To: design team
Subject: robot for the fair stand, kick-off

We need one mobile manipulator: a six-axis collaborative arm with a cup gripper, riding on an autonomous base. It drives round our stand, and later our demonstration hall, and hands paper cups to visitors. The arm must be our own design down to the joints, because that is what customers come to see. We build one this year and plan no series.

- Size: at most 1500 x 1000 mm on the floor. With the arm parked it passes 2.0 m doorways. The hall's lift allows 450 kg.
- Arm: 5 kg at the tool face, its wrist reaching at least 700 mm from the first axis. Placements repeat within 0.5 mm. Tool face to ISO 9409-1-50-4-M6. Arm to IP54, since drinks get spilled.
- Cups: 80 mm rim, 56 mm foot, 108 mm high, nested at 12 mm pitch and taken singly from the stack.
- On board: cup stacks standing 0.9 to 1.25 m above the floor, and a shallow carton, 416 x 385 x 36 mm, displayed on a slant; 5 kg on each.
- Travel: 1.5 m/s indoors, with humps and hollows of 10 mm across its path. Six hours between charges. Our charging station offers 48 V on two contacts, 50 mm apart and 95 mm above the floor.
- People: visitors stand all round it. It must sense a person lying on the floor (ISO 3691-4, 200 mm). Without power the arm holds its load, yet one person can push it clear.
- Cost: 70,000 euros for material, bought parts and outside work.

We are a special-machine builder with assembly, welding, sheet metal, milling and turning in house. The usual suppliers are near: foundries, forges, moulders, extruders, gear cutters, printing bureaus, rubber and wood shops, platers and board assemblers.

**Design reasoning**

**Where the weight and the cups go**

I start from the boxes. The arm's control box is a bought unit, 423 mm high plus its handle. On a floor plate at 408 mm it ends at 869 mm, so some of the cabinet must be taller than that. A full-height cabinet would lift carton and shelf by 422 mm and put the cups at 1.53 m, above the 1.25 m allowed. I step it instead: a low part up to 690 mm with the rack on it, and a tower up to 1112 mm with the control box inside and the arm on top. The shelf's top comes to 1107 mm.

In the middle of the tower the arm's 149 mm foot would leave two strips of about 325 mm. At 260 mm off centre it leaves 585 mm on one side, for serving and for a loop of hose conduit. The farthest cup on the shelf is then 713 mm from the first axis. Links of 425 and 392.2 mm give 817 mm to the wrist. Standing straight up, the wrist's axis would be at 1112 + 162.5 + 817 = 2092 mm, so the arm travels folded, at about 1.75 m.

The cabinet is 1200 x 800 mm on a deck of 1350 x 900 mm, and everything that projects from the sides stays inside those 1350 x 900 mm. Mass decides the material. Top frame, deck and skins weigh about 34, 18 and 23 kg in aluminium. The same sheets in steel add 75 x 1.9 = 143 kg, which takes my 375 kg estimate past the lift's limit. The cabinet's frame is 40 mm slotted profile, sawn and joined by M8 screws into its cores. A welded frame needs a jig and straightening for one robot, while the slots take a skin's nut wherever I want one.

**Keeping the drive wheels on the floor**

Two driven wheels at mid-length turn the base on the spot, and four castors carry its ends. If all six were rigid, a 10 mm hollow would leave the driven wheels hanging. So each driven wheel shares a rocker with its front castor, and both rockers turn on one 25 mm cross shaft. Two degrees of swing each way covers about 12 mm of hump or hollow. The chassis itself still stands on four points, two pivots and two rear castors, so a floor twisted from corner to corner can leave one corner light.

At 450 kg, rolling resistance of 2% and 0.5 m/s² need 88 + 225 = 313 N, or 16 N m a wheel on a 100 mm radius. The gearmotors give 27 N m rated. With the weight near mid-length the driven wheels carry about a third of it, 1490 N, and grip with some 745 N. Their 1150 degrees a second makes 2.0 m/s.

Chassis plates are 6 mm S235, laser-cut, slotted together and welded, so they locate each other. Two laser scanners at opposite corners look out through a slot from 188 to 208 mm. Their plane is at 198 mm, under the 200 mm of a lying person.

**Six joints from two modules**

Stretched out, a 5 kg load and a gripper of about 0.9 kg hang 0.917 m from the shoulder: 5.9 x 9.81 x 0.917 = 53 N m. With the links I estimate 117 N m. A 1.5 N m frameless motor behind a 101 to 1 strain wave gear gives 1.5 x 101 x 0.8 = 121 N m, and I rate the joint at 120. A planetary gear with the common 3 arc minutes of play would cost 0.7 mm at 817 mm, more than the whole allowance. The strain wave gear also leaves a hollow middle for the arm's cable.

Three joints are this large. At the wrist the load needs 5 x 9.81 x 0.141 = 6.9 N m, and gripper and wrist links add about 3, so three small modules rated at 11 N m have about 1 N m in hand, by estimate. Large ones there would add about 2.4 kg each and some 60 N m at the shoulder, past its 150 N m peak.

Each brake is a sprung pin that drops into a six-armed star. A rigid star would pass the whole shock to the gear and lock the dead arm solid. The star is therefore clamped between two bronze washers by a 320 N spring: 2 x 0.17 x 320 x 0.0173 x 101 = 190 N m at the output, above the joint's peak. A ground spacer sets each large joint between 170 and 240 N m.

The housings are hollow T shapes. Milled from the solid, a large one starts as a block of 5.4 kg. Die casting needs a steel die that one robot never repays. I have them sand-cast in A356: one pattern serves the three large ones, and only seats, sockets, rims and holes are machined. The links are drawn 6061 tube, bonded and dowelled to turned ends. At the brake's 240 N m the upper tube's bored end sees 240,000 / 13,300 = 18 MPa, and three times that beside its dowel hole, against a yield of 240. Every link enters a socket and is held by radial screws, and a stretched rubber band covers the screws and wipes the seam. Caps, bumpers and corner covers are printed in PA12, because none is needed more than four times.

The foot takes four M8 screws. At 20 N m each they clamp with 50 kN, and 50,000 x 0.15 x 0.066 = 495 N m of friction holds the 240. A round hole and a slot locate it on two dowels.

**One cup from a nest**

Only 12 mm of each nested cup shows, less than a 14 mm pad, so outside fingers would touch the next cup as well. These fingers go in together and spread inside the top cup. Two racks on a 12.8 mm pinion move them. Over the pads they span 14 mm closed, 70 mm in a cup and 80 mm at the stop. They are rated at 150 N together, 75 N a jaw, which takes 150 x 0.0064 = 0.96 N m of the gearbox's 1.2. A paper cup of 9 g needs less than 1 N a jaw, so the current is limited.

On the tool face a pilot centres the gripper's coupling, and a dowel clocks it. The dowel enters a slot, 6.1 mm wide, that points at the pilot. A round hole would centre the coupling a second time, and with only 0.02 mm of play round the pilot it might need easing when it is fitted.

**Supply and leads**

The base has its own 48 V, 40 Ah battery on a tray that slides out at the rear. Contacts in the front hatch meet the station. The arm has 24 V and 88 Ah, 2112 Wh. If it averages 200 W, inverter and fans bring that to 250 W, and 90% of the charge lasts 7.6 hours. The arm's bus runs from board to board through every joint, in bores of 18 and 10 mm. Cabinet and base part at four differently coded plugs, so nobody can cross them.

**Putting it together**

The chassis is welded and painted, then gets its wheels, boxes, top frame, battery, covers and deck. The screwed frame is bolted on through the deck, and the loaded equipment floor slides in from the tower's end. The joints are built on the bench, gear from the front and brake and board from behind, and the arm goes up link by link. Skins and door close it. Later, a cap's three screws open any joint's board, and the door opens on the control box.

**Check against the brief**

- Floor size: met, 1350 x 900 mm of 1500 x 1000. Parked height: met, about 1.75 m of 2.0.
- Mass: 375 kg by estimate; to be weighed.
- Reach: met, 817 mm for 700. Payload: to be tested; the shoulder has only 3 N m in hand, and under 1 N m with the wrist at its worst angle, which puts the tool face 0.958 m out. The wrists have about 1 N m in hand with 5 kg at the tool face, and can't carry it far below. Before release both sums must be redone with weighed links and the gears' measured efficiency.
- Repeatability of 0.5 mm and IP54: to be tested. The base joint's 18 mm bore is open to the vented cabinet and first needs a seal round its cable, which isn't in the model yet.
- Tool face: met, four M6 on 50 mm round a 31.5 mm recess. Single cups from a nest: to be tested; the next cup's wall is only 0.3 mm outside the top one's, so the jaws' spread must be set not to grip both.
- Shelf height: met, 1107 mm, between 900 and 1250. The loads of 5 kg: met; 49 x 0.574 / 4 = 7 N m in mid-span makes 1 MPa in the shelf and about 2 in a rail, where even plywood bears over 10.
- Speed: met, 2.0 m/s for 1.5. Humps and hollows across the path: met, about 12 mm for 10; twisted floors and sharp-edged humps are to be tested.
- Six hours: to be tested; 90% of the base's 1920 Wh allows it 288 W on average. Charging contacts: met, 50 mm apart and 95 mm up.
- Lying person: to be tested on a level floor, where the plane at 198 mm has only 2 mm in hand; missed while a hump tilts the base and lifts the plane over the person. Before release, scanners and slot must come down until the tilted plane stays well under 200 mm over the whole stopping distance, which has to be measured first; the castors' shelves, no more than 15 mm under the scanners, stand in their way, and chassis plates may then block part of the view. The scanners don't guard an arm that stands out over the deck, so the base is then held to 0.3 m/s.
- Dead arm: it holds, since the brake slips at 170 N m or more against 117. Pushing at the wrist takes 208 to 294 N, weight apart; to be tested. Lifting the loaded arm off someone adds 117 / 0.817 = 143 N, up to 437 N in all: missed, since one person can't be relied on for that. Before release the shoulder's brake needs a hand release that works without power, only while held and within reach of whoever lifts, which leaves the 143 N and the gear's drag; one person must try it, bearing the arm first, since it sinks once freed. The model doesn't have this hand release yet, and its scanners and slot haven't come down either: their plane is still at 198 mm. A softer brake won't do: even at 117 N m lifting takes 2 x 143 = 286 N, and nothing is left to stop a moving arm. Wear of 0.25 mm lowers the softest setting to about 155 N m, close to the motor's peak, so the slip test must be repeated.
- Visitors within the arm's reach: not shown. Contact forces must be measured to ISO/TS 15066, also with the base rolling at 0.3 m/s, and the arm's speed and force limited to suit.
- Cost: not costed; the parts list must be priced against the 70,000 euros. Stock profile, shared patterns, printed covers and the absence of steel tools serve it.

Two more limits last only while the hose parts are fitted. The outside conduit, there for tools that need a hose, holds the first joint to half a turn each way. The cable collar bars some wrist positions.

design.py (build123d, millimetres) builds the pieces and their assembly, and ends with product, the parts list, where each made piece names the folder of its shop programs. Its other words: bodies: what moves as one, the first standing still; joins: how the copies of a body hold; joints: a tree, each at 0 in the pose drawn; stops: copies that meet at the end of a range; couples: gears, screws, belts and cables; rolls: how it runs on the floor; cables: drawn only; order: each copy with the way it comes from, and how far; show: about six seconds of the product at work; along: threaded on before the wire is fixed; yearly: how many are made in a year; spec: the ratings, loads, sizes and flows of such a product; drives: what moves each axis; tools: tool points with their payload; tolerances: datums, sizes and fits that matter, by piece. Part 1 of 5:

FILE: design.py
"""Mobile manipulator: a six-axis collaborative arm with a cup gripper, on a profile cabinet, on an autonomous base."""

import math
from collections import defaultdict
from contextlib import contextmanager
from types import SimpleNamespace as Sizes

from build123d import *


# ---------------------------------------------------------------- shop standards
CLEAR = {2: 2.4, 3: 3.4, 4: 4.5, 5: 5.5, 6: 6.6, 8: 9, 10: 11}  # ISO 273, medium
PITCH = {2: 0.4, 3: 0.5, 4: 0.7, 5: 0.8, 6: 1, 8: 1.25, 10: 1.5}  # ISO 261, coarse
TAP_DRILL = {2: 1.6, 3: 2.5, 4: 3.3, 5: 4.2, 6: 5, 8: 6.8, 10: 8.5}
CAP_HEAD = {2: 3.8, 3: 5.5, 4: 7, 5: 8.5, 6: 10, 8: 13, 10: 16}  # ISO 4762
SUNK_HEAD = 2.24  # ISO 10642, times the thread
EDGE = 0.5  # lead-in on turned edges
SLIP, SPIGOT_PLAY = 0.02, 0.05  # off the radius: a pilot's clearance in a turned bore, and a spigot's in a milled one
TIGHT, BEARING_GRIP = 0.015, 0.006  # on the radius: a press fit's interference, and a ball bearing's
BEARING_PLAY, PILOT_PLAY = 0.01, 0.005  # on the radius: round a bearing's outer ring, and at the pilots between gear and motor
SPRING_SET = 0.3  # how far a wave washer is drawn into what it presses on

# ---------------------------------------------------------------- base
BASE_L, BASE_W, BASE_CORNER = 1350, 900, 70
DECK_Z, DECK_T, TOP_FRAME_T = 322, 6, 20
WAIST_Y, WAIST_X, WAIST_RUN = 412, 385, 55  # the notch in the deck's long sides
CHASSIS_TOP = DECK_Z - DECK_T - TOP_FRAME_T
COVER_X, COVER_Y, COVER_R, COVER_T = 650, 440, 90, 3
SEAM_X, SEAM_Y, SEAM_GAP = 390, 235, 1.5
HATCH_Z, BUMPER_Z = 62, 46  # lower edges of hatches and corner bumpers
SLOT_Z = (188, 208)  # the scanners look out between these, at 198: under the 200 of a lying person, ISO 3691-4
LEDGE = 32  # the covers' flanges
STRIP_L, STRIP_H, STRIP_T = 770, 24, 4
SIGNAL_BACK, SIGNAL_Z, SIGNAL_W, SIGNAL_H = 134, 262, 28, 50  # signal lights, back from the corner
BASE_STOP_X, BASE_STOP_Z, RECESS_END = 442, 264, 478
PANEL_HOLE = 22.3  # IEC 60947-5-1
PLATE_T, PLATE_BEND, PLATE_FLANGE = 6, 8, 62  # chassis plates
WEB_Y, BULKHEAD_X = 205, 356  # their inner faces
BAY_Z, BAY_T, WING_Z, HALVING_Z = 45, 6, 170, 170
WEB_TOP_X, BULKHEAD_TOP_Y = 545, 340  # inside the scanners' view
ARCH_W, ARCH_Z = 140, 180
POST = 30  # load posts
COVER_SCREW_Z, COVER_SCREW_OFF = (85, 150), 13
WHEEL_D, WHEEL_W, WHEEL_Y, TYRE_T, TYRE_BAND_T = 200, 50, 300, 15, 3
AXLE_Z = WHEEL_D / 2
AXLE_D, KEY_W, KEY_H, KEY_L, KEY_DEPTH = 25, 8, 7, 32, 4  # DIN 6885
HUB_Y, HUB_L = 280, 40
PIVOT_X, PIVOT_D, PIVOT_HUB_D, PIVOT_END = 250, 25, 50, 300
BUSH_D, BUSH_L, BUSH_FLANGE = 32, 30, 3
ROCKER_Y, ROCKER_T, ROCKER_SWING = 262, 15, 2
ROCKER_NECK = (15, 80)  # its lower and upper land above the axle, where it passes the bulkhead
STOP_W, STOP_H, STOP_T, STOP_HOLES = 76, 40, 10, 54  # the plate that closes the bulkhead's slot
GEARMOTOR_D, GEARMOTOR_L, GEARMOTOR_PILOT, GEARMOTOR_PCD = 90, 230, 70, 94
CASTOR_X, CASTOR_Y, CASTOR_D, CASTOR_H, CASTOR_TRAIL = 505, 322, 125, 155, 38
CASTOR_HOLES, CASTOR_SHELF_T = (60, 80), 10
SCANNER_X, SCANNER_Y, SCANNER_W, SCANNER_HOLES, SCANNER_FOOT = 572, 362, 100, 76, 8
BUTTON_PAD_T, BUTTON_RIB = 6, 22  # the bracket behind each stop button
CAMERA_Y, CAMERA_Z, CAMERA_HOLES = 90, 150, 104
RISER, RISER_OPENING, RISER_PITCH = (225, -301), (170, 106), 36  # where the cabinet plugs into the base
RISER_PANEL, RISER_HOLES, RISER_T = (160, 154), (130, 140), 6
RISER_LEADS = {"enable": "B-coded, 5 pins, 60 V 4 A", "charge": "L-coded, 4 pins, 63 V 16 A", "network": "D-coded, 4 pins, 60 V 4 A", "loop": "A-coded, 8 pins, 30 V 2 A"}
BATTERY_PLUG = Sizes(at=(110, 125), w=44, h=22, nose=35, flange=6, holes=60, back=20, pin=8, pin_l=16, poles=16, socket=22)
PLUG_BRACKET = Sizes(x=-350, t=4, w=80, foot=45, top=150, holes=56)
ISOLATOR = Sizes(w=70, h=64, depth=60, holes=48, pitch=16, poles=-10, pilots=15)  # the switch behind each battery's handle
BATTERY_SWITCH, BATTERY_HANDLE_H = (94, 248), 24  # in the upper rear cover, within the deck's overhang
CHARGE_D, BASE_CHARGE = 24, (-100, 110)  # charging sockets
DOCK, DOCK_L, DOCK_HOLES, DOCK_POLES, BRAKE_RELEASE = (0, 95), 130, 110, 50, (170, 100)  # in the front hatch
DOCK_DIP = (SCANNER_X - 62, 170)  # where the dock's leads come down, behind the front scanner's field, and the height at which they pass under it
ANTENNA = (-532, 228)  # inside a corner cover
TRAY_T, TRAY_Y, TRAY_X, TRAY_LIP_Z = 4, 197.5, (-637, -364), 140  # the base battery's tray
HAND_HOLE, HAND_HOLE_Z = (110, 32), 105
GUIDE_Y, GUIDE_H, GUIDE_PLAY = 180, 30, 0.5  # the tray's guides
TRAY_LOCK, PLUNGER_X, TRAY_PULL = (190, 67), -605, 205  # its lock screws and out-stops
DECK_SCREWS = [(x, y) for x in (-450, 450) for y in (-220, 220)]

# ---------------------------------------------------------------- cabinet
CAB_L, CAB_W, SKIN = 1200, 800, 3
GRID, SLOT_W, LIP, SLOT_DEPTH = 40, 8.2, 4.3, 12.25  # profile 40, slot 8
JOINT_BORE, JOINT_SINK, JOINT_THREAD = 14, 12.5, 26  # M8 into the profile's core
DEEP_SINK = JOINT_SINK + GRID  # past a sill's hollow, to its farther core
SILL_TOP = DECK_Z + 2 * GRID
LOW_TOP, TOWER_TOP, TOWER_X = 690, 1112, 72
ARM_PLATE_T, FLOOR_T = 15, 6
SIDE_Y, END_X, MID_X = (CAB_W - GRID) / 2, (CAB_L - GRID) / 2, TOWER_X + GRID / 2
CROSS_L = CAB_W - 2 * GRID
BOTTOM_RAIL_Z, LOW_RAIL_Z, TOP_RAIL_Z = SILL_TOP + GRID / 2, LOW_TOP - SKIN - GRID / 2, TOWER_TOP - ARM_PLATE_T - GRID / 2
CROSS_SILL_X, ARM_RAIL_X, TIE_DOWN_Y = (-470, 20, 555), (300, 520), 315
SKIN_SCREW_X = (-END_X, -350, -120, 110, 345, END_X)
TOWER_STOP = (333, 942)
READER, READER_W, READER_HOLES = (432, 540), 105, 70  # the orange read head
MAIN_SWITCH, MAIN_HANDLE_H = (-200, 570), 32
DOOR_Y, DOOR_TOP, DOOR_GAP = (-370, 364), 870, 2  # in the tower's end
DOOR_HINGE = Sizes(w=50, t=6, holes=30, pin=5, nut=6.4, z=(530, 810))
DOOR_LOCK = Sizes(d=19, flats=16, length=19, head=23, plug=13, cam=45, lap=5, z=640)
RESET_BUTTON = (220, 860)  # in the far skin
SIDE_STUD, LEFT_STUD, RIGHT_STUD, WALL_STUD, DECK_STUD, PLATE_EARTH = (30, 480), (-5, 480), (-300, 945), (-72, 760), (-20, -200), (150, -120)  # earthing
DOOR_STUD = (300, 600)
EARTH_BAR = Sizes(l=150, w=10, at=(TOWER_X + 2.5, -126), ways=10, pitch=12)
COLLAR_LEAD, CABINET_CHARGE, CHARGE_HOLES, EARTH_Z = 27, (-173, 560), 36, 500
FAN_W, FAN_HOLES, FANS = 120, 105, ((-200, 960), (200, 960))
RACK_X = (-525, TOWER_X - SKIN - GRID / 2)
RACK_Y, RACK_Z, RACK_RUN, RACK_SLOPE = 10, 738, 280, 25  # the V's foot, and how far it runs each way
RACK_LEG_TOP, STOP_RAIL_Z = 892, 762
GUSSET_T, BEARERS = 8, (135, 230)
SHELF_Z, SHELF_T, SHELF_X, SHELF_Y = 1092, 15, (-590, 66), (225, 420)
CARTON_X, CARTON_L, CARTON_H, CARD = (-398, 18), 385, 36, 3
CUP_TOP, CUP_FOOT, CUP_H, CUP_WALL = 80, 56, 108, 0.8
CONDUIT_D, CONDUIT_AT = 18, (222, 335)
CONDUIT_LOOP = ((222, 60), (356, 60), (328, 200))  # slack for half a turn of the base joint each way

# bought boxes: length, width, height, the middle of their base, their sockets, those with a second behind them, and cooling ribs
BASE_BATTERY = Sizes(l=240, w=340, h=135, at=(-485, 0))
MOTOR_CONTROLLER = Sizes(l=100, w=200, h=60, at=(155, -10), plugs=5, behind=(1, 2, 3), ribs=9)
COMPUTER = Sizes(l=170, w=150, h=65, at=(480, -65), plugs=8, behind=(), ribs=8)
SAFETY_CONTROLLER = Sizes(l=120, w=130, h=100, at=(470, 112), plugs=8, behind=(0, 2, 7), ribs=0)
POWER_BOX = Sizes(l=170, w=180, h=110, at=(-215, -70), plugs=10, behind=(2, 3, 5, 7, 8), ribs=0)
ROUTER = Sizes(l=120, w=90, h=35, at=(-215, 120), plugs=4, behind=(0, 1, 3), ribs=0)
CONTROL_BOX = Sizes(l=268, w=475, h=423, at=(390, 80), plugs=7, behind=(), ribs=0)
ARM_BATTERY = Sizes(l=330, w=260, h=200, at=(-320, 150), plugs=3, behind=(1, 2), ribs=0)
INVERTER = Sizes(l=330, w=200, h=95, at=(-320, -170), plugs=5, behind=(), ribs=9)
SOCKET_ROW = 20  # from one row of sockets to the next
FOOT_FLANGE = 16  # their screw flanges
DIN_RAIL_AT, DIN_RAIL_L = (440, -265), 200  # EN 60715, 35 x 7.5, just behind the door
RAIL_UNITS = {"Breaker": -55, "Safety relay": 10, "Earth terminal": 55}  # along the rail

# ---------------------------------------------------------------- arm
ARM_AT = (410, 260)
SHOULDER_H, UPPER_ARM, FOREARM, WRIST_OFFSET, WRIST_L, TOOL_L = 162.5, 425, 392.2, 133.3, 99.7, 99.6
FOREARM_OFFSET = 6.6  # from the plane of the first axis
RAISE, BEND, TOOL_TURN = 55, 45, 12
UPPER_TUBE_D, FORE_TUBE_D, TUBE_WALL = 86, 75, 3
BOND_L, BOND_GAP, BOND_WALL = 22, 0.08, 2.5  # the tubes are bored and bonded onto their ends
TUBE_DOWEL = (3, 6)  # clocks each end in its tube, on the far side
SEAM = 0.5  # between a housing and the next link
RATIO = 101  # hat held, ring driven
FOOT_D, FOOT_PCD, FOOT_BOLT_HOLE, FOOT_SEAT, FOOT_SLOT = 149, 132, 8.5, 12, 16
FOOT_DOWEL_D, FOOT_DOWEL_DEPTH = 8, 10  # in the sole, a reamed hole locates the foot on one dowel
DOWEL_SLOT_L, DOWEL_SLOT_W = 10, FOOT_DOWEL_D + 2 * SLIP  # a slot that points at that hole clocks it on the other
TOOL_FACE_D, TOOL_PCD, TOOL_RECESS, TOOL_PIN = 63, 50, 31.5, 6  # ISO 9409-1-50-4-M6
CAST_R, SHELF_BLEND = 2, 2.5  # inside corners of the castings
BAND_STRETCH, BAND_LIP = 0.021, 0.2
GASKET_T, GASKET_GAP, CAP_FOOT = 2, 1.4, 6  # free and squeezed; the cap's feet set the gap
CAP_WALL, CAP_SEAT = 2.5, 5
BOARD_T, STANDOFF, STAR_T, STAR_ARMS = 1.6, 16, 2, 6
FRICTION_T, BRAKE_SPACER_T = 1.5, 1.5  # the brake's friction washers, and the spacer that sets their spring
CARRIER_STANDOFF, CARRIER_T, CARRIER_ARM, CARRIER_WALL = 10, 5, 8, 3  # the carrier of the cable tube's bearing
DISC_T, DISC_GAP = 1.5, 1.3  # the encoders' magnetic discs, and how far they stand from the board
STANDOFF_ANGLES, BRAKE_ANGLE = (30, 150, 270), 210
DIAPHRAGM_T, TUBE_FLAT_L = 0.5, 7  # of the flexspline, and of the cable tube
CAP_ANGLES = (60, 180, 300)
CAP_PAD = Sizes(w=22, z=(36, 49), t=0.8)  # on the long side of the wrists' caps
CABLE_BEND = 3.3  # radius, in diameters
GRIP_CABLE, GRIP_PLUG_D = 5, 10.4  # the lead from the tool socket to the gripper
GRIP_PLUG_AXIS, GRIP_PLUG_TAIL, GRIP_PORT_ANGLE = 13.5, 20, 120  # its angled plugs, and where the gripper's socket lies
SOLENOID, BRAKE_LEADS, BRAKE_PLUG_HOLE = Sizes(l=14, w=10, h=8, ears=16, stroke=3.5), 10, 6

# A socket takes a spigot, and radial screws under a rubber band hold the two.
# inset: of the screws, from its mouth; key: one of them is so many degrees out of step, so that the spigot fits one way only
LARGE_SOCKET = Sizes(name="Large", r=54, depth=13, step=58.5, outer=60, lap=2, screw=4, length=12, count=8, inset=7.2, key=8, far_side=-1)
MIDDLE_SOCKET = Sizes(name="Middle", r=44, depth=13, step=48.5, outer=50, lap=2, screw=4, length=12, count=8, inset=7.2, key=8, far_side=1)
SMALL_SOCKET = Sizes(name="Small", r=34, depth=10, step=37.7, outer=39, lap=2, screw=3, length=10, count=6, inset=6, key=-8, far_side=1)


def joint_levels(j):
    """Heights along a joint's axis, from its gear to the arch of its cable. The cap is up, the branch's axis is at 0."""
    j.spigot_end = -j.nose - j.socket.depth
    j.web = j.gear_face - j.web_t
    j.ring0 = j.gear_face + j.spline_w - 1
    j.hat0 = j.ring0 + j.ring_w
    j.shield0 = j.hat0 + j.hat_t
    j.can0 = j.shield0 + j.shield_t
    j.seat = j.can0 + j.can_t
    j.front_bearing = j.can0 - 2 - j.bearing_w
    j.stack0 = j.seat + j.winding
    j.back0 = j.stack0 + j.stack + j.winding + 2
    j.spring0 = j.back0 + j.bearing_w
    j.back_lip = j.spring0 + j.preload.high
    j.back1 = j.back_lip + 2
    j.clutch0 = j.spring0 + j.clutch.high
    j.star0 = j.clutch0 + FRICTION_T
    j.clutch1 = j.star0 + STAR_T + FRICTION_T
    j.clip0 = j.clutch1 + BRAKE_SPACER_T
    j.board0 = j.back1 + STANDOFF
    j.shaft_end = j.board0 - DISC_GAP - 0.2
    j.flat0 = j.clutch0 - 0.7
    j.ring_top = j.board0 + 10
    j.carrier0 = j.board0 + BOARD_T + CARRIER_STANDOFF
    j.carrier1 = j.carrier0 + CARRIER_T
    j.tube_top = j.carrier1 + 0.4
    j.arch = j.ring_top + 3 + CABLE_BEND * j.cable
    return j


# The gears' bolt circles are those of hat units of size 25 and 14; the retaining rings are DIN 471.
LARGE = joint_levels(Sizes(
    name="Large", socket=LARGE_SOCKET, r=60, branch_r=59.4, nose=61.5, branch=76.5, rim=48.5, rim_tilt=13, top=76, crown=14, boss_at=51, boss=6,
    wall=5, shelf_r=46, shelf_top=-11, dowel=(3, 8),
    gear=25, gear_face=-62, gear_r=55, pitch_r=31.8, spline_r=42.5, spline_w=10, race_r=45, ring_w=19, hat_t=3,
    screw=4, gear_count=12, gear_pcd=102, gear_screw=40, out_count=16, out_pcd=77, out_screw=25, web_t=8, shield_t=4, can_t=4,
    stator_r=35, gap_r=25.5, rotor_r=20, stack=22, winding=5, rim_w=2, can_r=38.5, torque=1.5, wire=2.4, lead_hole=7,
    bearing_r=15, bearing_outer=21, bearing_lip=18, bearing_w=7, end_r=14, shaft_bore=12, seal_r=17, seal_lip=13, seal_w=4, tube_r=11, tube_bore=9, tube_flat=10.6,
    preload=Sizes(inner=36, outer=41.6, t=0.5, high=2, newtons=75), tube_bearing=Sizes(bearing_r=10, bearing_outer=13.5, bearing_w=4),
    clutch=Sizes(inner=28.4, outer=34, t=0.6, waves=4.5, turns=6, free=8.4, high=5.5, newtons=320),
    clip=Sizes(t=1.5, groove=26.6, lug=4.7, b=3.2, gap=4.2), flat=13.2, star_r=24, track_r=18.5, disc_r=22.5, pole=2,
    standoff_at=32, board_r=51, cable=5, drop_at=49, axial_plug=240, side_plug=-45, brake_plug=(36, 192), rated=120, peak=150))
SMALL = joint_levels(Sizes(
    name="Small", socket=SMALL_SOCKET, r=39, branch_r=38.4, nose=49.7, branch=50, rim=35, rim_tilt=10, top=64, crown=11, boss_at=31.5, boss=4.5,
    wall=4, shelf_r=28, shelf_top=-11, dowel=(2, 6),
    gear=14, gear_face=-48.5, gear_r=35, pitch_r=17.8, spline_r=25, spline_w=6, race_r=27, ring_w=14.5, hat_t=2,
    screw=3, gear_count=8, gear_pcd=64, gear_screw=30, out_count=8, out_pcd=44, out_screw=20, web_t=6, shield_t=2.5, can_t=3,
    stator_r=25, gap_r=17.5, rotor_r=13, stack=14, winding=4, rim_w=1.6, can_r=27, torque=0.42, wire=1.3, lead_hole=4.5,
    bearing_r=8.5, bearing_outer=13, bearing_lip=11, bearing_w=5, end_r=8, shaft_bore=6.5, seal_r=10.5, seal_lip=7.5, seal_w=3, tube_r=6, tube_bore=5, tube_flat=5.8,
    preload=Sizes(inner=21.4, outer=25.6, t=0.3, high=1.5, newtons=40), tube_bearing=Sizes(bearing_r=6, bearing_outer=9, bearing_w=4),
    clutch=Sizes(inner=16.4, outer=20, t=0.45, waves=3.5, turns=6, free=7.7, high=5, newtons=115),
    clip=Sizes(t=1, groove=15.2, lug=3.7, b=2.2, gap=3.3), flat=7.4, star_r=14, track_r=11.3, disc_r=15, pole=1.28,
    standoff_at=22.5, board_r=33.5, cable=3.5, drop_at=31, axial_plug=245, side_plug=-44, brake_plug=(29.5, 232), rated=11, peak=28))
WRIST_PLUG = (33, 341)  # on the large board, behind a fuse of its own
FOOT_H = SHOULDER_H - LARGE.nose
LONG_BRANCH = WRIST_OFFSET - FOREARM_OFFSET - SMALL.nose
ELBOW_DEPTH, ELBOW_BRANCH, ELBOW_WALL, ELBOW_LAND = LARGE.branch - FOREARM_OFFSET, 78, 4.5, 3
UPPER_TUBE_L = UPPER_ARM - 2 * LARGE.branch
FORE_TUBE_L = FOREARM - ELBOW_BRANCH - SMALL.branch
TOOL_FLANGE_H = TOOL_L - SMALL.nose
TOOL_SOCKET_Z, TOOL_FLOOR = 24, 15
TOOL_BOARD_R, TOOL_BOARD_PCD, TOOL_PLUG_Y = 28, 40, -20
STRAP_W, UPPER_STRAP, FORE_STRAPS, STRAP_LEAN = 22, 285, (180, 290), 30
SLIDING_RING, GRIPPING_RING = CONDUIT_D + 3, CONDUIT_D - 0.2  # bores of the straps' rings
COLLAR_Z, COLLAR_T, SLEEVE_AT, SLEEVE_LEAN, SLEEVE_D, SLEEVE_L = (8, 35), 4, (62, 0, 32), 30, 32, 44
SLEEVE_BORE, BOOT_L, BOOT_BORE, BOOT_SPIGOT = 11, 35, 27, (27.6, 8)  # the sleeve's upper part is a soft boot

# ---------------------------------------------------------------- gripper, measured down from the tool face
GRIP_D, GRIP_WAIST, GRIP_TAPER, GRIP_END = 75, 52, (-32, -52), -87
COUPLING_T, GRIP_FLOOR, GRIP_PILOT = 6, 5, 14
GRIP_SOCKET = Sizes(r=33.5, depth=10, step=GRIP_D / 2, screw=3, length=10, count=4, inset=6, key=0)
HEAD_L, HEAD_W, HEAD_H, HEAD_R, HEAD_COVER = 84, 43, 18, 8, 4
HEAD_SCREWS = [(x, y) for x in (-12, 12) for y in (-17.7, 17.7)]
GRIP_MOTOR_D, GRIP_MOTOR_L, GRIP_MOTOR_PCD, GRIP_SHAFT = 26, 56, 22, 4
MODULE, TEETH, BACKLASH, PINION_W, PINION_HUB = 0.8, 16, 0.1, 8.5, 10
PITCH_R = MODULE * TEETH / 2
RACK_L, RACK_H, RACK_BACK = 50, 10, 14
STROKE, RESERVE = 28, 5  # each jaw closes so far from the cup, and can open so far past it
FINGER_T, FINGER_W, FINGER_L, FINGER_X, FINGER_LANE, SPACER_L = 5, 10, 80, 28.5, 10.8, 4.4
FINGER_FOOT = Sizes(x=(9, 36), y=(6, 14.5), h=12)  # the two feet pass each other
FINGER_SCREWS = (14, 32)
PAD_T, PAD_L, CUP_Z, CUP_OFF = 1.5, 14, -161, 80
LIGHT_Z = -24
HEAD_END = GRIP_END - HEAD_H


# ---------------------------------------------------------------- sketch and feature helpers
UP, DOWN = (Align.CENTER, Align.CENTER, Align.MIN), (Align.CENTER, Align.CENTER, Align.MAX)
X, Y, Z = Vector(1, 0, 0), Vector(0, 1, 0), Vector(0, 0, 1)


def facing(point, z_dir, x_dir=None):
    """A place whose z axis points along z_dir."""
    return Plane(origin=Vector(point), x_dir=x_dir, z_dir=Vector(z_dir)).location


def polar(radius, angle):
    return radius * math.cos(math.radians(angle)), radius * math.sin(math.radians(angle))


def circle_of(pcd, count, z, way=1, start=0):
    """Places on a bolt circle that look up (way 1) or down (-1)."""
    return [facing((*polar(pcd / 2, start + 360 * k / count), z), Z * way) for k in range(count)]


def broken(points, size=EDGE):
    """A half section (r, z) with its square outside corners chamfered."""
    sense = sum(a[0] * b[1] - b[0] * a[1] for a, b in zip(points, points[1:] + points[:1]))
    out = []
    for before, corner, after in zip(points[-1:] + points, points, points[1:] + points[:1]):
        a, b = Vector(before) - Vector(corner), Vector(after) - Vector(corner)
        if corner[0] and b.cross(a).Z * sense > 0 and abs(a.get_angle(b) - 90) < 1:
            cut = min(size, 0.4 * a.length, 0.4 * b.length)
            out += [(corner[0] + cut * v.normalized().X, corner[1] + cut * v.normalized().Y) for v in (a, b)]
        else:
            out.append(corner)
    return out


def outline(points, plane=Plane.XY, radius=0):
    """A face from its corners, which may be rounded."""
    face = Face(Wire.make_polygon([Vector(p) for p in points]))
    return plane * (face.fillet_2d(radius, face.vertices()) if radius else face)


def half(points):
    """A half section (r, z), to be revolved about z."""
    return outline(points, Plane.XZ)


def sleeve(inner, outer, z0, z1, edge=0.3):
    """The half section of a plain ring."""
    return half(broken([(inner, z0), (outer, z0), (outer, z1), (inner, z1)], edge))


def folded(outside, inside, thickness, radius, plane):
    """The section of a bent sheet, from the corners of its two faces."""
    with BuildSketch() as sketch:
        with BuildLine():
            FilletPolyline(*outside, radius=radius + thickness)
            FilletPolyline(*inside, radius=radius)
            Line(outside[0], inside[0])
            Line(outside[-1], inside[-1])
        make_face()
    return plane * sketch.face()


def block(x, y, z, mode=Mode.ADD):
    """A box between two values of each coordinate."""
    with Locations((min(x), min(y), min(z))):
        Box(abs(x[1] - x[0]), abs(y[1] - y[0]), abs(z[1] - z[0]), align=Align.MIN, mode=mode)


def bore(places, d, depth):
    """Holes that go in against each place's z axis."""
    with Locations(*places):
        Cylinder(d / 2, depth, align=DOWN, mode=Mode.SUBTRACT)


def tap(places, d, depth):
    """Blind threads, drilled three pitches deeper."""
    bore(places, d, depth)
    bore(places, TAP_DRILL[d], depth + 3 * PITCH[d])


def sink(places, d, depth):
    """Holes for countersunk screws whose heads lie at the places."""
    with Locations(*[at * Pos(0, 0, 1.2) for at in places]):
        CounterSinkHole(CLEAR[d] / 2, SUNK_HEAD * d / 2 + 1.2, depth + 1.2, 90)


def circles(points, d):
    """Round holes in a sketch."""
    with Locations(*points):
        Circle(d / 2, mode=Mode.SUBTRACT)


def window(x, y, radius):
    """A rounded opening in a sketch."""
    with Locations((sum(x) / 2, sum(y) / 2)):
        RectangleRounded(abs(x[1] - x[0]), abs(y[1] - y[0]), radius, mode=Mode.SUBTRACT)


def grid(centre, dx, dy):
    return [(centre[0] + sx * dx / 2, centre[1] + sy * dy / 2) for sx in (-1, 1) for sy in (-1, 1)]


def above(points, z, way=1):
    """Places at height z that look up (way 1) or down (-1)."""
    return [facing((*p, z), Z * way) for p in points]


def ring(inner, outer, z0, z1, edge=0.3):
    with BuildPart() as part:
        revolve(sleeve(inner, outer, z0, z1, edge), Axis.Z)
    return part.part


def turned(points):
    with BuildPart() as part:
        revolve(half(points), Axis.Z)
    return part.part


# ---------------------------------------------------------------- standard fasteners
def make_screw(standard, d, length):
    """ISO 4762 cap, ISO 7380 button or ISO 10642 countersunk head, with its hexagon socket."""
    r, tip = d / 2, 0.12 * d
    shank = [(0, -length), (r - tip, -length), (r, tip - length)]
    head, top, key = {
        "ISO4762": ([(r, 0), (CAP_HEAD[d] / 2, 0), (CAP_HEAD[d] / 2, 0.9 * d), (CAP_HEAD[d] / 2 - 0.09 * d, d)], d, 0.78 * d),
        "ISO7380": ([(r, 0), (0.95 * d, 0), (0.95 * d, 0.08 * d), (0.8 * d, 0.3 * d), (0.4 * d, 0.55 * d)], 0.55 * d, 0.6 * d),
        "ISO10642": ([(r, r - SUNK_HEAD * r), (SUNK_HEAD * r, 0)], 0, 0.62 * d),
    }[standard]
    with BuildPart() as screw:
        revolve(half([*shank, *head, (0, top)]), Axis.Z)
        with BuildSketch(Plane.XY.offset(top)):
            RegularPolygon(key / 2, 6, major_radius=False)
        extrude(amount=-0.4 * d, mode=Mode.SUBTRACT)
    return screw.part


def make_dowel(d, length):
    return ring(0, d / 2, 0, length)


def wave_washer(w, z):
    """Three waves, standing on z."""
    wave = (w.high + SPRING_SET - w.t) / 2
    rims = [Edge.make_spline([(*polar(d / 2, a), z + wave + wave * math.cos(math.radians(3 * a))) for a in range(0, 360, 10)], periodic=True) for d in (w.inner, w.outer)]
    with BuildPart() as part:
        extrude(Face.make_surface_from_curves(*rims), w.t, dir=Z)
    return part.part


def wave_spring(w, z):
    """Coiled on edge from one strip, crest to crest, and standing on z; the last half wave of each turn climbs to the next."""
    steps, lead = round(8 * w.waves), (w.high + SPRING_SET) / w.turns
    wave = (lead - w.t - 0.03) / 2
    height = lambda k: z + lead * (k // steps + max(0, k % steps + 4 - steps) / 4) + wave - wave * math.cos(math.pi * k / 4)
    along = list(range(w.turns * steps - 3))
    rims = [Edge.make_spline([(*polar(d / 2, 360 * k / steps), height(k)) for k in along], parameters=along) for d in (w.inner, w.outer)]
    with BuildPart() as part:
        extrude(Face.make_surface_from_curves(*rims), w.t, dir=Z)
    return part.part


def retaining_ring(c, z):
    """DIN 471, as it sits in its groove; its lugs look along -x."""
    r, across = c.groove / 2, c.gap / 2 + 1.8
    with BuildPart() as part:
        with BuildSketch(Plane.XY.offset(z)):
            with Locations((0.2 * c.b, 0)):
                Circle(r + 0.8 * c.b)
            Rectangle(r + c.lug, c.gap + 7.2, align=(Align.MAX, Align.CENTER))
            Circle(r + c.lug, mode=Mode.INTERSECT)
            Circle(r, mode=Mode.SUBTRACT)
            Rectangle(2 * r, c.gap, align=(Align.MAX, Align.CENTER), mode=Mode.SUBTRACT)
            circles([(-math.sqrt((r + c.lug - 2) ** 2 - across ** 2), side * across) for side in (-1, 1)], 1.7)
        extrude(amount=c.t)
    return part.part


def hexagon_nut(d, flats, height):
    """ISO 4032."""
    with BuildPart() as part:
        with BuildSketch():
            RegularPolygon(flats / 2, 6, major_radius=False)
            Circle(d / 2, mode=Mode.SUBTRACT)
        extrude(amount=height)
    return part.part


def make_slot_nut():
    """Hammer nut M5 for slot 8; the slot runs along x. Two sprung balls on the slot's floor hold its shoulders under the lips, at z = 0."""
    with BuildPart() as nut:
        revolve(half([(2.5, -5), (7, -5), (9.5, -2.5), (9.5, 0), (3.8, 0), (3.8, 2.2), (2.5, 2.2)]), Axis.Z)
        Box(7.8, GRID, GRID, mode=Mode.INTERSECT)
        with Locations((0, -4.4, -5), (0, 4.4, -5)):
            Cone(0.8, 1.5, SLOT_DEPTH - LIP - 5, align=DOWN)
    return nut.part


# ================================================================ arm: sockets and spigots
def radial_places(s, radius):
    """Places round a socket whose face is at z = 0 and whose mouth looks up."""
    angles = [(k + 0.5) * 360 / s.count + s.key * (k == 0) for k in range(s.count)]
    return [facing((*polar(radius, a), -s.inset), polar(1, a)) for a in angles]


def radial_heads(s):
    return radial_places(s, s.step - 0.3)


def socket_holes(s, at):
    sink([at * p for p in radial_heads(s)], s.screw, s.step - s.r)


def spigot_threads(s, at):
    tap([at * p for p in radial_places(s, s.r)], s.screw, s.length - (s.step - s.r) + 1.5)


def socket_cut(s, at):
    """Bores the socket and turns the step for its band."""
    revolve(at * half([(0, -s.depth), (s.r, -s.depth), (s.r, -EDGE), (s.r + EDGE, 0), (0, 0)]), Axis(at), mode=Mode.SUBTRACT)
    revolve(at * sleeve(s.step, s.outer + 2, -s.depth, 1, 0.01), Axis(at), mode=Mode.SUBTRACT)
    socket_holes(s, at)


def band(s):
    """Stretched onto its socket; its lip wipes the next link."""
    grip, lip, end = (1 - BAND_STRETCH) * s.step, s.step - BAND_LIP, SEAM + s.lap
    return turned(broken([(s.step, -s.depth), (s.outer, -s.depth), (s.outer, end), (lip, end), (lip, 0), (grip, 0), (grip, 5 - s.depth)], 0.2))


def make_large_band():
    return band(LARGE_SOCKET)


def make_middle_band():
    return band(MIDDLE_SOCKET)


def make_small_band():
    return band(SMALL_SOCKET)


# ================================================================ arm: housings and caps
def branch_socket(length):
    return facing((length, 0, 0), X, Z)


def rim_place(j):
    """The sloping rim that the cap sits on."""
    return Location((0, 0, j.rim), (0, -j.rim_tilt, 0))


def cap_screws(j, z=0):
    return [rim_place(j) * Pos(*polar(j.boss_at, a), z) for a in CAP_ANGLES]


def dowel_point(j):
    """Between two of the gear's screws: it clocks the motor can in the housing.."""
    return polar(j.gear_pcd / 2, 180 / j.gear_count)


def housing_body(j, branch, stock=0):
    """The solid T; stock is left on its three ends."""
    with BuildPart() as body:
        with Locations((0, 0, SEAM - j.nose - stock)):
            Cylinder(j.r, 2 * j.top + j.nose, align=UP)
        split(bisect_by=Plane(rim_place(j) * Pos(0, 0, stock)), keep=Keep.BOTTOM)
        with Locations(facing((0, 0, 0), X, Z)):
            Cylinder(j.branch_r, branch + stock, align=UP)
        fillet(body.edges().filter_by(GeomType.BSPLINE), CAST_R)
    return body.part


def housing_room(j, branch, stock=0, past=5):
    """What the sand core takes: the gear's bore, the motor's room and the branch, less the cap's bosses.."""
    inner, low, high = j.r - j.wall, -j.nose - past, j.rim + j.r * math.tan(math.radians(j.rim_tilt)) + past
    ledge = branch - j.socket.depth - j.wall + 1
    with BuildPart() as room:
        with Locations(facing((0, 0, 0), X, Z)):
            Cylinder(j.branch_r - j.wall, ledge, align=UP)
        block((-1, j.r), (-j.r, j.r), (-j.r, j.shelf_top), Mode.SUBTRACT)
        with Locations(facing((ledge - 1, 0, 0), X, Z)):
            Cylinder(j.socket.r - 3, branch + past - ledge + 1, align=UP)
        with Locations((0, 0, low)):
            Cylinder(j.r, j.shelf_top - low, align=UP, mode=Mode.SUBTRACT)
        revolve(half([(0, low), (j.gear_r - stock, low), (j.gear_r - stock, j.seat - stock), (j.shelf_r, j.seat - stock),
                      (j.shelf_r, j.shelf_top), (inner, j.shelf_top), (inner, high), (0, high)]), Axis.Z)
        shelf = room.edges().filter_by_position(Axis.Z, j.shelf_top - 0.1, j.shelf_top + 0.1)
        fillet([edge for edge in shelf if edge.length > 10 and Vector(edge.center().X, edge.center().Y).length > inner - 1 and edge.center().X < min(ledge, j.r) - 2], SHELF_BLEND)
        with Locations(*cap_screws(j, stock + 1)):
            Cylinder(j.boss, 13 + stock, align=DOWN, mode=Mode.SUBTRACT)
    return room.part


def housing(j, branch):
    with BuildPart() as part:
        add(housing_body(j, branch))
        add(housing_room(j, branch), mode=Mode.SUBTRACT)
        revolve(sleeve(j.socket.step, j.r + 5, -j.nose, SEAM + j.socket.lap - j.nose, 0.01), Axis.Z, mode=Mode.SUBTRACT)
        revolve(half([(0, SEAM - j.nose), (j.gear_r + EDGE, SEAM - j.nose), (0, SEAM - j.nose + j.gear_r + EDGE)]) & half(
            [(j.gear_r - 1, -j.nose), (j.r, -j.nose), (j.r, 0), (j.gear_r - 1, 0)]), Axis.Z, mode=Mode.SUBTRACT)  # lead-in for the gear
        socket_cut(j.socket, branch_socket(branch))
        bore(circle_of(j.gear_pcd, j.gear_count, j.seat, -1), j.screw, j.shelf_top + SHELF_BLEND - j.seat)
        bore(above([dowel_point(j)], j.seat, -1), j.dowel[0] + 0.1, j.dowel[1] - j.can_t + 1)
        tap(cap_screws(j), 3, 7.5)
    return part.part


def make_large_housing():
    return housing(LARGE, LARGE.branch)


def make_small_housing():
    return housing(SMALL, SMALL.branch)


def make_long_small_housing():
    return housing(SMALL, LONG_BRANCH)


def cap_section(j, wall):
    r, top, crown = j.r - wall, j.top - wall, j.crown - wall
    with BuildSketch() as sketch:
        with BuildLine():
            Polyline((0, top), (0, 0), (r + 0.8, 0), (r - 0.4, top - crown - 1))
            RadiusArc((r - 0.4, top - crown - 1), (r - crown, top - 1), -crown)
            RadiusArc((r - crown, top - 1), (0, top), -(r - crown) ** 2 / 2)
        make_face()
    return Plane.XZ * sketch.face()


def cap(j):
    with BuildPart() as skin:
        if j is SMALL:
            revolve(cap_section(j, -CAP_PAD.t), Axis.Z)
            block((-2 * j.r, 0), (-CAP_PAD.w / 2, CAP_PAD.w / 2), CAP_PAD.z, Mode.INTERSECT)
        revolve(cap_section(j, 0), Axis.Z)
        with Locations(rim_place(j) * Pos(0, 0, GASKET_GAP)):
            Cylinder(j.r + 2.4, 3, align=UP)  # bead round the rim
        split(bisect_by=Plane(rim_place(j) * Pos(0, 0, GASKET_GAP)))
    with BuildPart() as room:
        revolve(cap_section(j, CAP_WALL + 1), Axis.Z)
        with Locations(*cap_screws(j)):
            Cylinder(5.5, j.top, align=UP, mode=Mode.SUBTRACT)
    with BuildPart() as part:
        add(skin.part)
        add(room.part, mode=Mode.SUBTRACT)
        with Locations(*cap_screws(j, GASKET_GAP + CAP_SEAT)):
            Cylinder(3.4, j.top, align=UP, mode=Mode.SUBTRACT)
        with Locations(*cap_screws(j)):
            Cylinder(CAP_FOOT / 2, GASKET_GAP + 1, align=UP)
        bore(cap_screws(j, GASKET_GAP + CAP_SEAT), CLEAR[3], GASKET_GAP + CAP_SEAT)
    return part.part


def make_large_cap():
    return cap(LARGE)


def make_small_cap():
    return cap(SMALL)


def gasket(j):
    """Closed-cell foam, drawn at its free thickness."""
    ears = [polar(j.boss_at, a) for a in CAP_ANGLES]
    with BuildPart() as part:
        with BuildSketch():
            Circle(j.r + 1)
            Circle(j.r - j.wall + 0.5, mode=Mode.SUBTRACT)
            with Locations(*ears):
                Circle(j.boss + 1)
            circles(ears, CAP_FOOT + 0.4)
        extrude(amount=GASKET_T)
    return part.part


def make_large_gasket():
    return gasket(LARGE)


def make_small_gasket():
    return gasket(SMALL)


# ================================================================ arm: the inside of a joint
def standoff_points(j):
    return [polar(j.standoff_at, a) for a in STANDOFF_ANGLES]


def brake_place(j):
    return Rot(0, 0, BRAKE_ANGLE) * Pos(j.star_r + 1.5, 0, j.back1)


def brake_screws(j, z=0):
    return [brake_place(j) * Pos(SOLENOID.l / 2 - 1.5, side * SOLENOID.ears / 2, z) for side in (-1, 1)]


def leads_point(j):
    """Where the motor's three wires come through the can."""
    return (j.stator_r + j.gap_r) / 2 - 0.5, 0


def brake_leads_point(j):
    return polar(j.star_r + 1.5 + BRAKE_LEADS, BRAKE_ANGLE)


def can_profile(j):
    stack1, seat = j.stack0 + j.stack, j.bearing_outer + BEARING_PLAY
    return broken([(j.stator_r + 0.025, j.can0), (j.gear_r - SPIGOT_PLAY, j.can0), (j.gear_r - SPIGOT_PLAY, j.seat), (j.can_r, j.seat), (j.can_r, j.back1),
                   (j.bearing_lip, j.back1), (j.bearing_lip, j.back_lip), (seat, j.back_lip), (seat, j.back0),
                   (j.stator_r - 1, j.back0), (j.stator_r - 1, stack1), (j.stator_r + 0.025, stack1)], 0.3)


def can(j):
    """Holds the stator, the brake's solenoid and the board; the rear bearing floats in it against a wave washer."""
    with BuildPart() as part:
        revolve(half(can_profile(j)), Axis.Z)
        bore(circle_of(j.gear_pcd, j.gear_count, j.can0, -1), CLEAR[j.screw], j.can_t)
        bore(above([dowel_point(j)], j.seat), j.dowel[0], j.can_t)
        bore(above(standoff_points(j), j.back1), 3, j.back1 - j.back0)
        bore(brake_screws(j), 2, j.back1 - j.back0)
        bore(above([leads_point(j)], j.back1), j.lead_hole, j.back1 - j.back0)
    return part.part


def shield_profile(j):
    hub, lip, low, seat = j.pitch_r - 2.3, j.bearing_outer - 1.5, j.front_bearing - 2, j.bearing_outer + BEARING_PLAY
    in_gear, in_can, step = j.race_r - PILOT_PLAY, j.stator_r + 0.025 - PILOT_PLAY, j.hat0 + DIAPHRAGM_T + 0.5
    return broken([(lip, low), (hub, low), (hub, step), (in_gear, step), (in_gear, j.shield0), (j.gear_r - SPIGOT_PLAY, j.shield0), (j.gear_r - SPIGOT_PLAY, j.can0), (in_can, j.can0),
                   (in_can, j.can0 + 2), (j.stator_r - 2.5, j.can0 + 2), (j.stator_r - 2.5, j.can0), (j.bearing_outer + 1.5, j.can0),
                   (j.bearing_outer + 1.5, j.can0 - 1.5), (seat, j.can0 - 1.5), (seat, j.front_bearing), (lip, j.front_bearing)], 0.3)


def shield(j):
    """Holds the front bearing; its two pilots, in the flexspline's flange and in the can, centre the motor on the gear."""
    with BuildPart() as part:
        revolve(half(shield_profile(j)), Axis.Z)
        bore(circle_of(j.gear_pcd, j.gear_count, j.can0), CLEAR[j.screw], j.shield_t)
    return part.part


def shaft_seats(j):
    """Radius and ends of what is ground: the seal's track, which the wave generator passes without touching, its press seat, and the two journals."""
    step, cam, journal = j.gear_face + 0.5, j.gear_face + j.spline_w + 2, j.bearing_r + BEARING_GRIP
    return ((j.seal_lip, step - j.seal_w, step), (j.end_r + TIGHT, step, cam),
            (journal, cam, j.front_bearing + j.bearing_w), (journal, j.back0, j.spring0 - 0.2))


def shaft_profile(j, stock=0):
    (track, nose, step), (land, _, cam), (journal, _, front), (_, _, back) = ((r + stock, low, high) for r, low, high in shaft_seats(j))
    rotor0, rotor1, collar = j.stack0 - 2, j.stack0 + j.stack + 2, j.bearing_r + 1.3
    return broken([(j.shaft_bore, nose), (track, nose), (track, step), (land, step), (land, cam), (journal, cam), (journal, front), (collar, front),
                   (collar, rotor0 - 2.5), (j.rotor_r + 2, rotor0 - 2.5), (j.rotor_r + 2, rotor0), (j.rotor_r - TIGHT, rotor0), (j.rotor_r - TIGHT, rotor1),
                   (collar, rotor1), (collar, j.back0), (journal, j.back0), (journal, back), (j.end_r - SLIP, back),
                   (j.end_r - SLIP, j.shaft_end), (j.shaft_bore, j.shaft_end)], 0.3)


def clip_groove(j):
    """Its floor's radius and its two walls; the ring bears on the outer one."""
    return j.clip.groove / 2, j.clip0 - 0.1, j.clip0 + j.clip.t


def motor_shaft(j):
    with BuildPart() as part:
        revolve(half(shaft_profile(j)), Axis.Z)
        floor, low, high = clip_groove(j)
        revolve(half([(floor, low), (j.r, low), (j.r, high), (floor, high)]), Axis.Z, mode=Mode.SUBTRACT)
        block((j.flat, j.r), (-j.r, j.r), (j.flat0, j.board0), Mode.SUBTRACT)  # drives the friction washers and the encoder ring
    return part.part


def flange_profile(j):
    rim, dish = j.gear_face + 1.5, j.out_pcd / 2 - 6
    return broken([(dish, j.spigot_end), (j.socket.r - SPIGOT_PLAY, j.spigot_end), (j.socket.r - SPIGOT_PLAY, rim), (j.spline_r + SLIP, rim), (j.spline_r + SLIP, j.gear_face),
                   (j.seal_r, j.gear_face), (j.seal_r, j.gear_face - j.seal_w), (j.tube_r + SLIP, j.gear_face - j.seal_w),
                   (j.tube_r + SLIP, j.web), (dish, j.web)])


def output_flange(j):
    """Screwed to the gear's ring; its rim is the spigot for the next link."""
    with BuildPart() as part:
        revolve(half(flange_profile(j)), Axis.Z)
        screws = circle_of(j.out_pcd, j.out_count, j.spigot_end, -1)
        bore(screws, CAP_HEAD[j.screw] + 1, j.web - j.spigot_end)
        bore(screws, CLEAR[j.screw], j.gear_face - j.spigot_end)
        spigot_threads(j.socket, Pos(0, 0, -j.nose))
    return part.part


def cable_tube_profile(j):
    r, journal = j.tube_r - PILOT_PLAY, j.tube_bearing.bearing_r - PILOT_PLAY
    step = [(r, j.ring_top), (journal, j.ring_top)] if journal < r else []
    return broken([(j.tube_bore, j.web - 2), (j.tube_r + 3, j.web - 2), (j.tube_r + 3, j.web), (r, j.web), *step, (journal, j.tube_top), (j.tube_bore, j.tube_top)], 0.3)


def cable_tube(j):
    """Bonded into the output flange; its other end runs in a ball bearing just behind the encoder ring."""
    with BuildPart() as part:
        revolve(half(cable_tube_profile(j)), Axis.Z)
        block((j.tube_flat, j.r), (-j.r, j.r), (j.ring_top - TUBE_FLAT_L, j.ring_top), Mode.SUBTRACT)  # clocks the encoder ring
    return part.part


def carrier_bores(j):
    """Radii of the bearing's seat and of its shoulder."""
    return j.tube_bearing.bearing_outer + BEARING_PLAY, j.tube_bearing.bearing_outer - 1


def bearing_carrier(j):
    """Stands over the board on three standoffs. Its bearing slides onto the cable tube and centres it; then its screws are tightened."""
    seat, shoulder = carrier_bores(j)
    with BuildPart() as part:
        with BuildSketch():
            Circle(j.tube_bearing.bearing_outer + CARRIER_WALL)
            with PolarLocations(j.standoff_at / 2, len(STANDOFF_ANGLES), STANDOFF_ANGLES[0]):
                SlotCenterToCenter(j.standoff_at, CARRIER_ARM)
            Circle(shoulder, mode=Mode.SUBTRACT)
            circles(standoff_points(j), CLEAR[3])
        extrude(amount=CARRIER_T)
        with Locations((0, 0, CARRIER_T)):
            CounterSinkHole(seat, seat + 0.3, j.tube_bearing.bearing_w, 90)
    return part.part

def star(j):
    """The brake's pin drops between its arms. It is free on the shaft and held between two sprung friction washers,
    which slip above the joint's peak torque: when the pin drops at speed, or when the dead arm is pushed away."""
    with BuildPart() as part:
        with BuildSketch():
            Circle(j.star_r - 3.5)
            with PolarLocations(j.star_r - 3, STAR_ARMS, BRAKE_ANGLE + 180 / STAR_ARMS):
                RectangleRounded(6, 3, 0.8)
            Circle(j.end_r + 0.1, mode=Mode.SUBTRACT)
        extrude(amount=STAR_T)
    return part.part


def friction_washer(j):
    with BuildPart() as part:
        with BuildSketch():
            Circle(j.star_r - 3.5)
            add(Circle(j.end_r + 0.1, mode=Mode.PRIVATE) & outline([(-j.r, -j.r), (j.flat + 0.1, -j.r), (j.flat + 0.1, j.r), (-j.r, j.r)]), mode=Mode.SUBTRACT)
        extrude(amount=FRICTION_T)
    return part.part


def brake_spacer(j):
    """Lies under the retaining ring and sets the brake. It is ground to suit its joint, from 1 to 2 thick,
    until a torque wrench at the output slips the star at 170 to 240 N m, or at 32 to 45 in a wrist."""
    with BuildPart() as part:
        with BuildSketch():
            Circle(j.star_r - 3.5)
            Circle(j.end_r + 0.1, mode=Mode.SUBTRACT)
        extrude(amount=BRAKE_SPACER_T)
    return part.part


def board_notches(j):
    """Middles and radii of the notches for the cap's bosses, and of the hole that the brake's plug passes."""
    return [(polar(j.boss_at + 1, a), j.boss * 1.5 + 1.5) for a in CAP_ANGLES] + [(brake_leads_point(j), BRAKE_PLUG_HOLE / 2)]


def board_slot(j):
    """Ends and radius of the slot for the motor's wires and the cable from the branch; it is open, so that the board lifts off."""
    return leads_point(j), (j.board_r, 0), j.cable + 1


def board(j):
    (x0, _), (x1, _), r = board_slot(j)
    with BuildPart() as part:
        with BuildSketch():
            Circle(j.board_r)
            Circle(j.tube_r + 1, mode=Mode.SUBTRACT)
            for middle, radius in board_notches(j):
                circles([middle], 2 * radius)
            with Locations(((x0 + x1) / 2, 0)):
                SlotCenterToCenter(x1 - x0, 2 * r, mode=Mode.SUBTRACT)
            circles(standoff_points(j), 3.2)
        extrude(amount=BOARD_T)
    return part.part


def gear_outer_ring(j):
    mid, ridge, r = j.ring0 + j.ring_w / 2, j.ring_w / 8, j.race_r + 0.3
    with BuildPart() as part:
        revolve(half(broken([(r, j.ring0), (j.gear_r - SLIP, j.ring0), (j.gear_r - SLIP, j.hat0), (r, j.hat0), (r, mid + ridge), (r + ridge, mid), (r, mid - ridge)])), Axis.Z)
        bore(circle_of(j.gear_pcd, j.gear_count, j.hat0), CLEAR[j.screw], j.ring_w)
    return part.part


def inner_ring_threads(j):
    return circle_of(j.out_pcd, j.out_count, j.gear_face + j.spline_w, -1)


def gear_inner_ring(j):
    mid, ridge, low = j.ring0 + j.ring_w / 2, j.ring_w / 8, j.gear_face + j.spline_w
    with BuildPart() as part:
        revolve(half([(j.pitch_r + 1, low), (j.race_r, low), (j.race_r, mid - ridge), (j.race_r + ridge, mid), (j.race_r, mid + ridge),
                      (j.race_r, j.hat0 - 0.5), (j.pitch_r + 1, j.hat0 - 0.5)]), Axis.Z)
        bore(inner_ring_threads(j), j.screw, 10)
    return part.part


def circular_spline(j):
    with BuildPart() as part:
        revolve(sleeve(j.pitch_r + 0.1, j.spline_r, j.gear_face, j.gear_face + j.spline_w, EDGE), Axis.Z)
        bore(circle_of(j.out_pcd, j.out_count, j.gear_face, -1), CLEAR[j.screw], j.spline_w)
    return part.part


def flexspline(j):
    inner, low = j.pitch_r - 0.8, j.gear_face + 0.5
    with BuildPart() as part:
        revolve(half([(inner, low), (j.pitch_r, low), (j.pitch_r, j.hat0), (j.gear_r - 0.2, j.hat0), (j.gear_r - 0.2, j.shield0),
                      (j.race_r, j.shield0), (j.race_r, j.hat0 + DIAPHRAGM_T), (inner, j.hat0 + DIAPHRAGM_T)]), Axis.Z)
        bore(circle_of(j.gear_pcd, j.gear_count, j.shield0), CLEAR[j.screw], j.hat_t)
    return part.part


def wave_generator(j):
    outer, low, high, ball = j.pitch_r - 0.95, j.gear_face + 1, j.gear_face + j.spline_w, j.spline_w / 3
    with BuildPart() as part:
        revolve(sleeve(j.end_r, outer, low, high), Axis.Z)
        revolve(sleeve(j.end_r, j.end_r + 4, low, high + 2), Axis.Z)
        revolve(sleeve(outer - 1.2 - ball, outer - 1.2, low - 1, low + ball, 0.01), Axis.Z, mode=Mode.SUBTRACT)  # between the thin bearing's races
    return part.part


def stator_stack(j):
    with BuildPart() as part:
        revolve(sleeve(j.gap_r, j.stator_r, j.stack0, j.stack0 + j.stack), Axis.Z)
        with Locations((0, 0, j.stack0)), PolarLocations(j.gap_r, 18):
            Box(2.4, 1.2, j.stack, align=UP, mode=Mode.SUBTRACT)  # slot mouths
    return part.part


def stator_windings(j):
    with BuildPart() as part:
        for z in (j.stack0 - j.winding, j.stack0 + j.stack):
            revolve(sleeve(j.gap_r + 1.3, j.stator_r - j.rim_w, z, z + j.winding, 1.2), Axis.Z)
    return part.part


def rotor(j):
    with BuildPart() as part:
        revolve(sleeve(j.rotor_r, j.gap_r - 0.6, j.stack0 - 2, j.stack0 + j.stack + 2), Axis.Z)
        with Locations((0, 0, j.stack0 - 2)), PolarLocations(j.gap_r - 0.6, 16):
            Box(3, 0.6, j.stack + 4, align=UP, mode=Mode.SUBTRACT)  # between the magnets
    return part.part


def raceway(j, play=0):
    r, w = j.bearing_r + (j.bearing_outer - j.bearing_r) / 3 + play, j.bearing_w
    return [(r, 0), (r, 0.3 * w), (r + 0.2 * w, 0.5 * w), (r, 0.7 * w), (r, w)]


def bearing_inner(j):
    return turned(broken([(j.bearing_r, 0), *raceway(j), (j.bearing_r, j.bearing_w)], 0.3))


def bearing_outer(j):
    return turned(broken([(j.bearing_outer, 0), *raceway(j, 0.1), (j.bearing_outer, j.bearing_w)], 0.3))


def shaft_seal(j):
    low, lip = j.gear_face - j.seal_w, j.seal_lip
    return turned([(j.seal_r, low), (j.seal_r, j.gear_face), (j.seal_r - 1, j.gear_face), (j.seal_r - 1, low + 1), (lip + 1, low + 1.2),
                   (lip + 1, j.gear_face - 0.5), (lip, j.gear_face - 1), (lip + 0.4, low)])


RING_SCREW_L = 6


def motor_ring_screw(j):
    return facing((j.flat + RING_SCREW_L, 0, j.board0 - DISC_GAP - DISC_T - 1.6), X)


def output_ring_screw(j):
    return facing((j.tube_flat + RING_SCREW_L, 0, j.ring_top - 3), X)


def encoder_ring(j, r, hub, face, screw):
    """A steel hub with a magnetic disc, whose face has two tracks of 32 and 31 pole pairs. Their field dies away within one pole's width,
    so that the chip on the other side of the board feels none of it. A set screw on a flat holds and clocks it."""
    back = face + math.copysign(DISC_T, hub - face)
    with BuildPart() as part:
        revolve(half(broken([(r, face), (j.disc_r, face), (j.disc_r, back), (screw.position.X, back), (screw.position.X, hub), (r, hub)], 0.2)), Axis.Z)
        bore([screw], 2, RING_SCREW_L + 0.5)
    return part.part


def motor_encoder(j):
    return encoder_ring(j, j.end_r, j.clip0 + 2, j.board0 - DISC_GAP, motor_ring_screw(j))


def output_encoder(j):
    return encoder_ring(j, j.tube_r + SLIP, j.ring_top - 0.5, j.board0 + BOARD_T + DISC_GAP, output_ring_screw(j))


def make_ring_screw():
    """ISO 4026 M2 x 6, set with thread locker at 0.05 N m: more would dent the cable tube."""
    return ring(0, 1, -RING_SCREW_L, 0, 0.2)


def make_brake_solenoid():
    s = SOLENOID
    with BuildPart() as part:
        block((0, s.l), (-s.w / 2, s.w / 2), (0, s.h))
        with BuildSketch():
            with Locations((s.l / 2 - 1.5, 0)):
                SlotCenterToCenter(s.ears, 5, 90)
            circles([(s.l / 2 - 1.5, side * s.ears / 2) for side in (-1, 1)], CLEAR[2])
        extrude(amount=1)
        bore([facing((0, 0, s.h / 2), -X)], 3, s.l - 3)
    return part.part


def make_brake_pin():
    """Drawn back, as while the arm runs; its spring throws it into the star."""
    with BuildPart() as part:
        with Locations(facing((-0.8, 0, SOLENOID.h / 2), X)):
            Cylinder(1.5, SOLENOID.l - 2.2, align=UP)
    return part.part


def standoff(length):
    with BuildPart() as part:
        with BuildSketch():
            RegularPolygon(2.75, 6, major_radius=False)
        extrude(amount=length)
        Cylinder(1.5, 6, align=DOWN)
        bore([Pos(0, 0, length)], 3, 7)
    return part.part


def make_standoff():
    return standoff(STANDOFF)


def make_carrier_standoff():
    return standoff(CARRIER_STANDOFF)


def make_large_bearing_carrier():
    return bearing_carrier(LARGE)


def make_small_bearing_carrier():
    return bearing_carrier(SMALL)


def make_large_tube_bearing_inner_ring():
    return bearing_inner(LARGE.tube_bearing)


def make_small_tube_bearing_inner_ring():
    return bearing_inner(SMALL.tube_bearing)


def make_large_tube_bearing_outer_ring():
    return bearing_outer(LARGE.tube_bearing)


def make_small_tube_bearing_outer_ring():
    return bearing_outer(SMALL.tube_bearing)


def make_large_motor_can():
    return can(LARGE)


def make_small_motor_can():
    return can(SMALL)


def make_large_shield():
    return shield(LARGE)


def make_small_shield():
    return shield(SMALL)


def make_large_motor_shaft():
    return motor_shaft(LARGE)


def make_small_motor_shaft():
    return motor_shaft(SMALL)


def make_large_output_flange():
    return output_flange(LARGE)


def make_small_output_flange():
    return output_flange(SMALL)


def make_large_cable_tube():
    return cable_tube(LARGE)


def make_small_cable_tube():
    return cable_tube(SMALL)


def make_large_brake_star():
    return star(LARGE)


def make_small_brake_star():
    return star(SMALL)


def make_large_joint_board():
    return board(LARGE)


def make_small_joint_board():
    return board(SMALL)


def make_large_gear_outer_ring():
    return gear_outer_ring(LARGE)


def make_small_gear_outer_ring():
    return gear_outer_ring(SMALL)


def make_large_gear_inner_ring():
    return gear_inner_ring(LARGE)


def make_small_gear_inner_ring():
    return gear_inner_ring(SMALL)


def make_large_circular_spline():
    return circular_spline(LARGE)


def make_small_circular_spline():
    return circular_spline(SMALL)


def make_large_flexspline():
    return flexspline(LARGE)


def make_small_flexspline():
    return flexspline(SMALL)


def make_large_wave_generator():
    return wave_generator(LARGE)


def make_small_wave_generator():
    return wave_generator(SMALL)


def make_large_stator_stack():
    return stator_stack(LARGE)


def make_small_stator_stack():
    return stator_stack(SMALL)


def make_large_stator_windings():
    return stator_windings(LARGE)


def make_small_stator_windings():
    return stator_windings(SMALL)


def make_large_rotor():
    return rotor(LARGE)


def make_small_rotor():
    return rotor(SMALL)


def make_large_bearing_inner_ring():
    return bearing_inner(LARGE)


def make_small_bearing_inner_ring():
    return bearing_inner(SMALL)


def make_large_bearing_outer_ring():
    return bearing_outer(LARGE)


def make_small_bearing_outer_ring():
    return bearing_outer(SMALL)


def make_large_shaft_seal():
    return shaft_seal(LARGE)


def make_small_shaft_seal():
    return shaft_seal(SMALL)


def make_large_brake_washer():
    return wave_spring(LARGE.clutch, LARGE.spring0)


def make_small_brake_washer():
    return wave_spring(SMALL.clutch, SMALL.spring0)


def make_large_friction_washer():
    return friction_washer(LARGE)


def make_small_friction_washer():
    return friction_washer(SMALL)


def make_large_brake_spacer():
    return brake_spacer(LARGE)


def make_small_brake_spacer():
    return brake_spacer(SMALL)


def make_large_retaining_ring():
    return retaining_ring(LARGE.clip, LARGE.clip0)


def make_small_retaining_ring():
    return retaining_ring(SMALL.clip, SMALL.clip0)


def make_large_bearing_washer():
    return wave_washer(LARGE.preload, LARGE.spring0 - SPRING_SET)


def make_small_bearing_washer():
    return wave_washer(SMALL.preload, SMALL.spring0 - SPRING_SET)


def make_large_motor_encoder_ring():
    return motor_encoder(LARGE)


def make_small_motor_encoder_ring():
    return motor_encoder(SMALL)


def make_large_output_encoder_ring():
    return output_encoder(LARGE)


def make_small_output_encoder_ring():
    return output_encoder(SMALL)
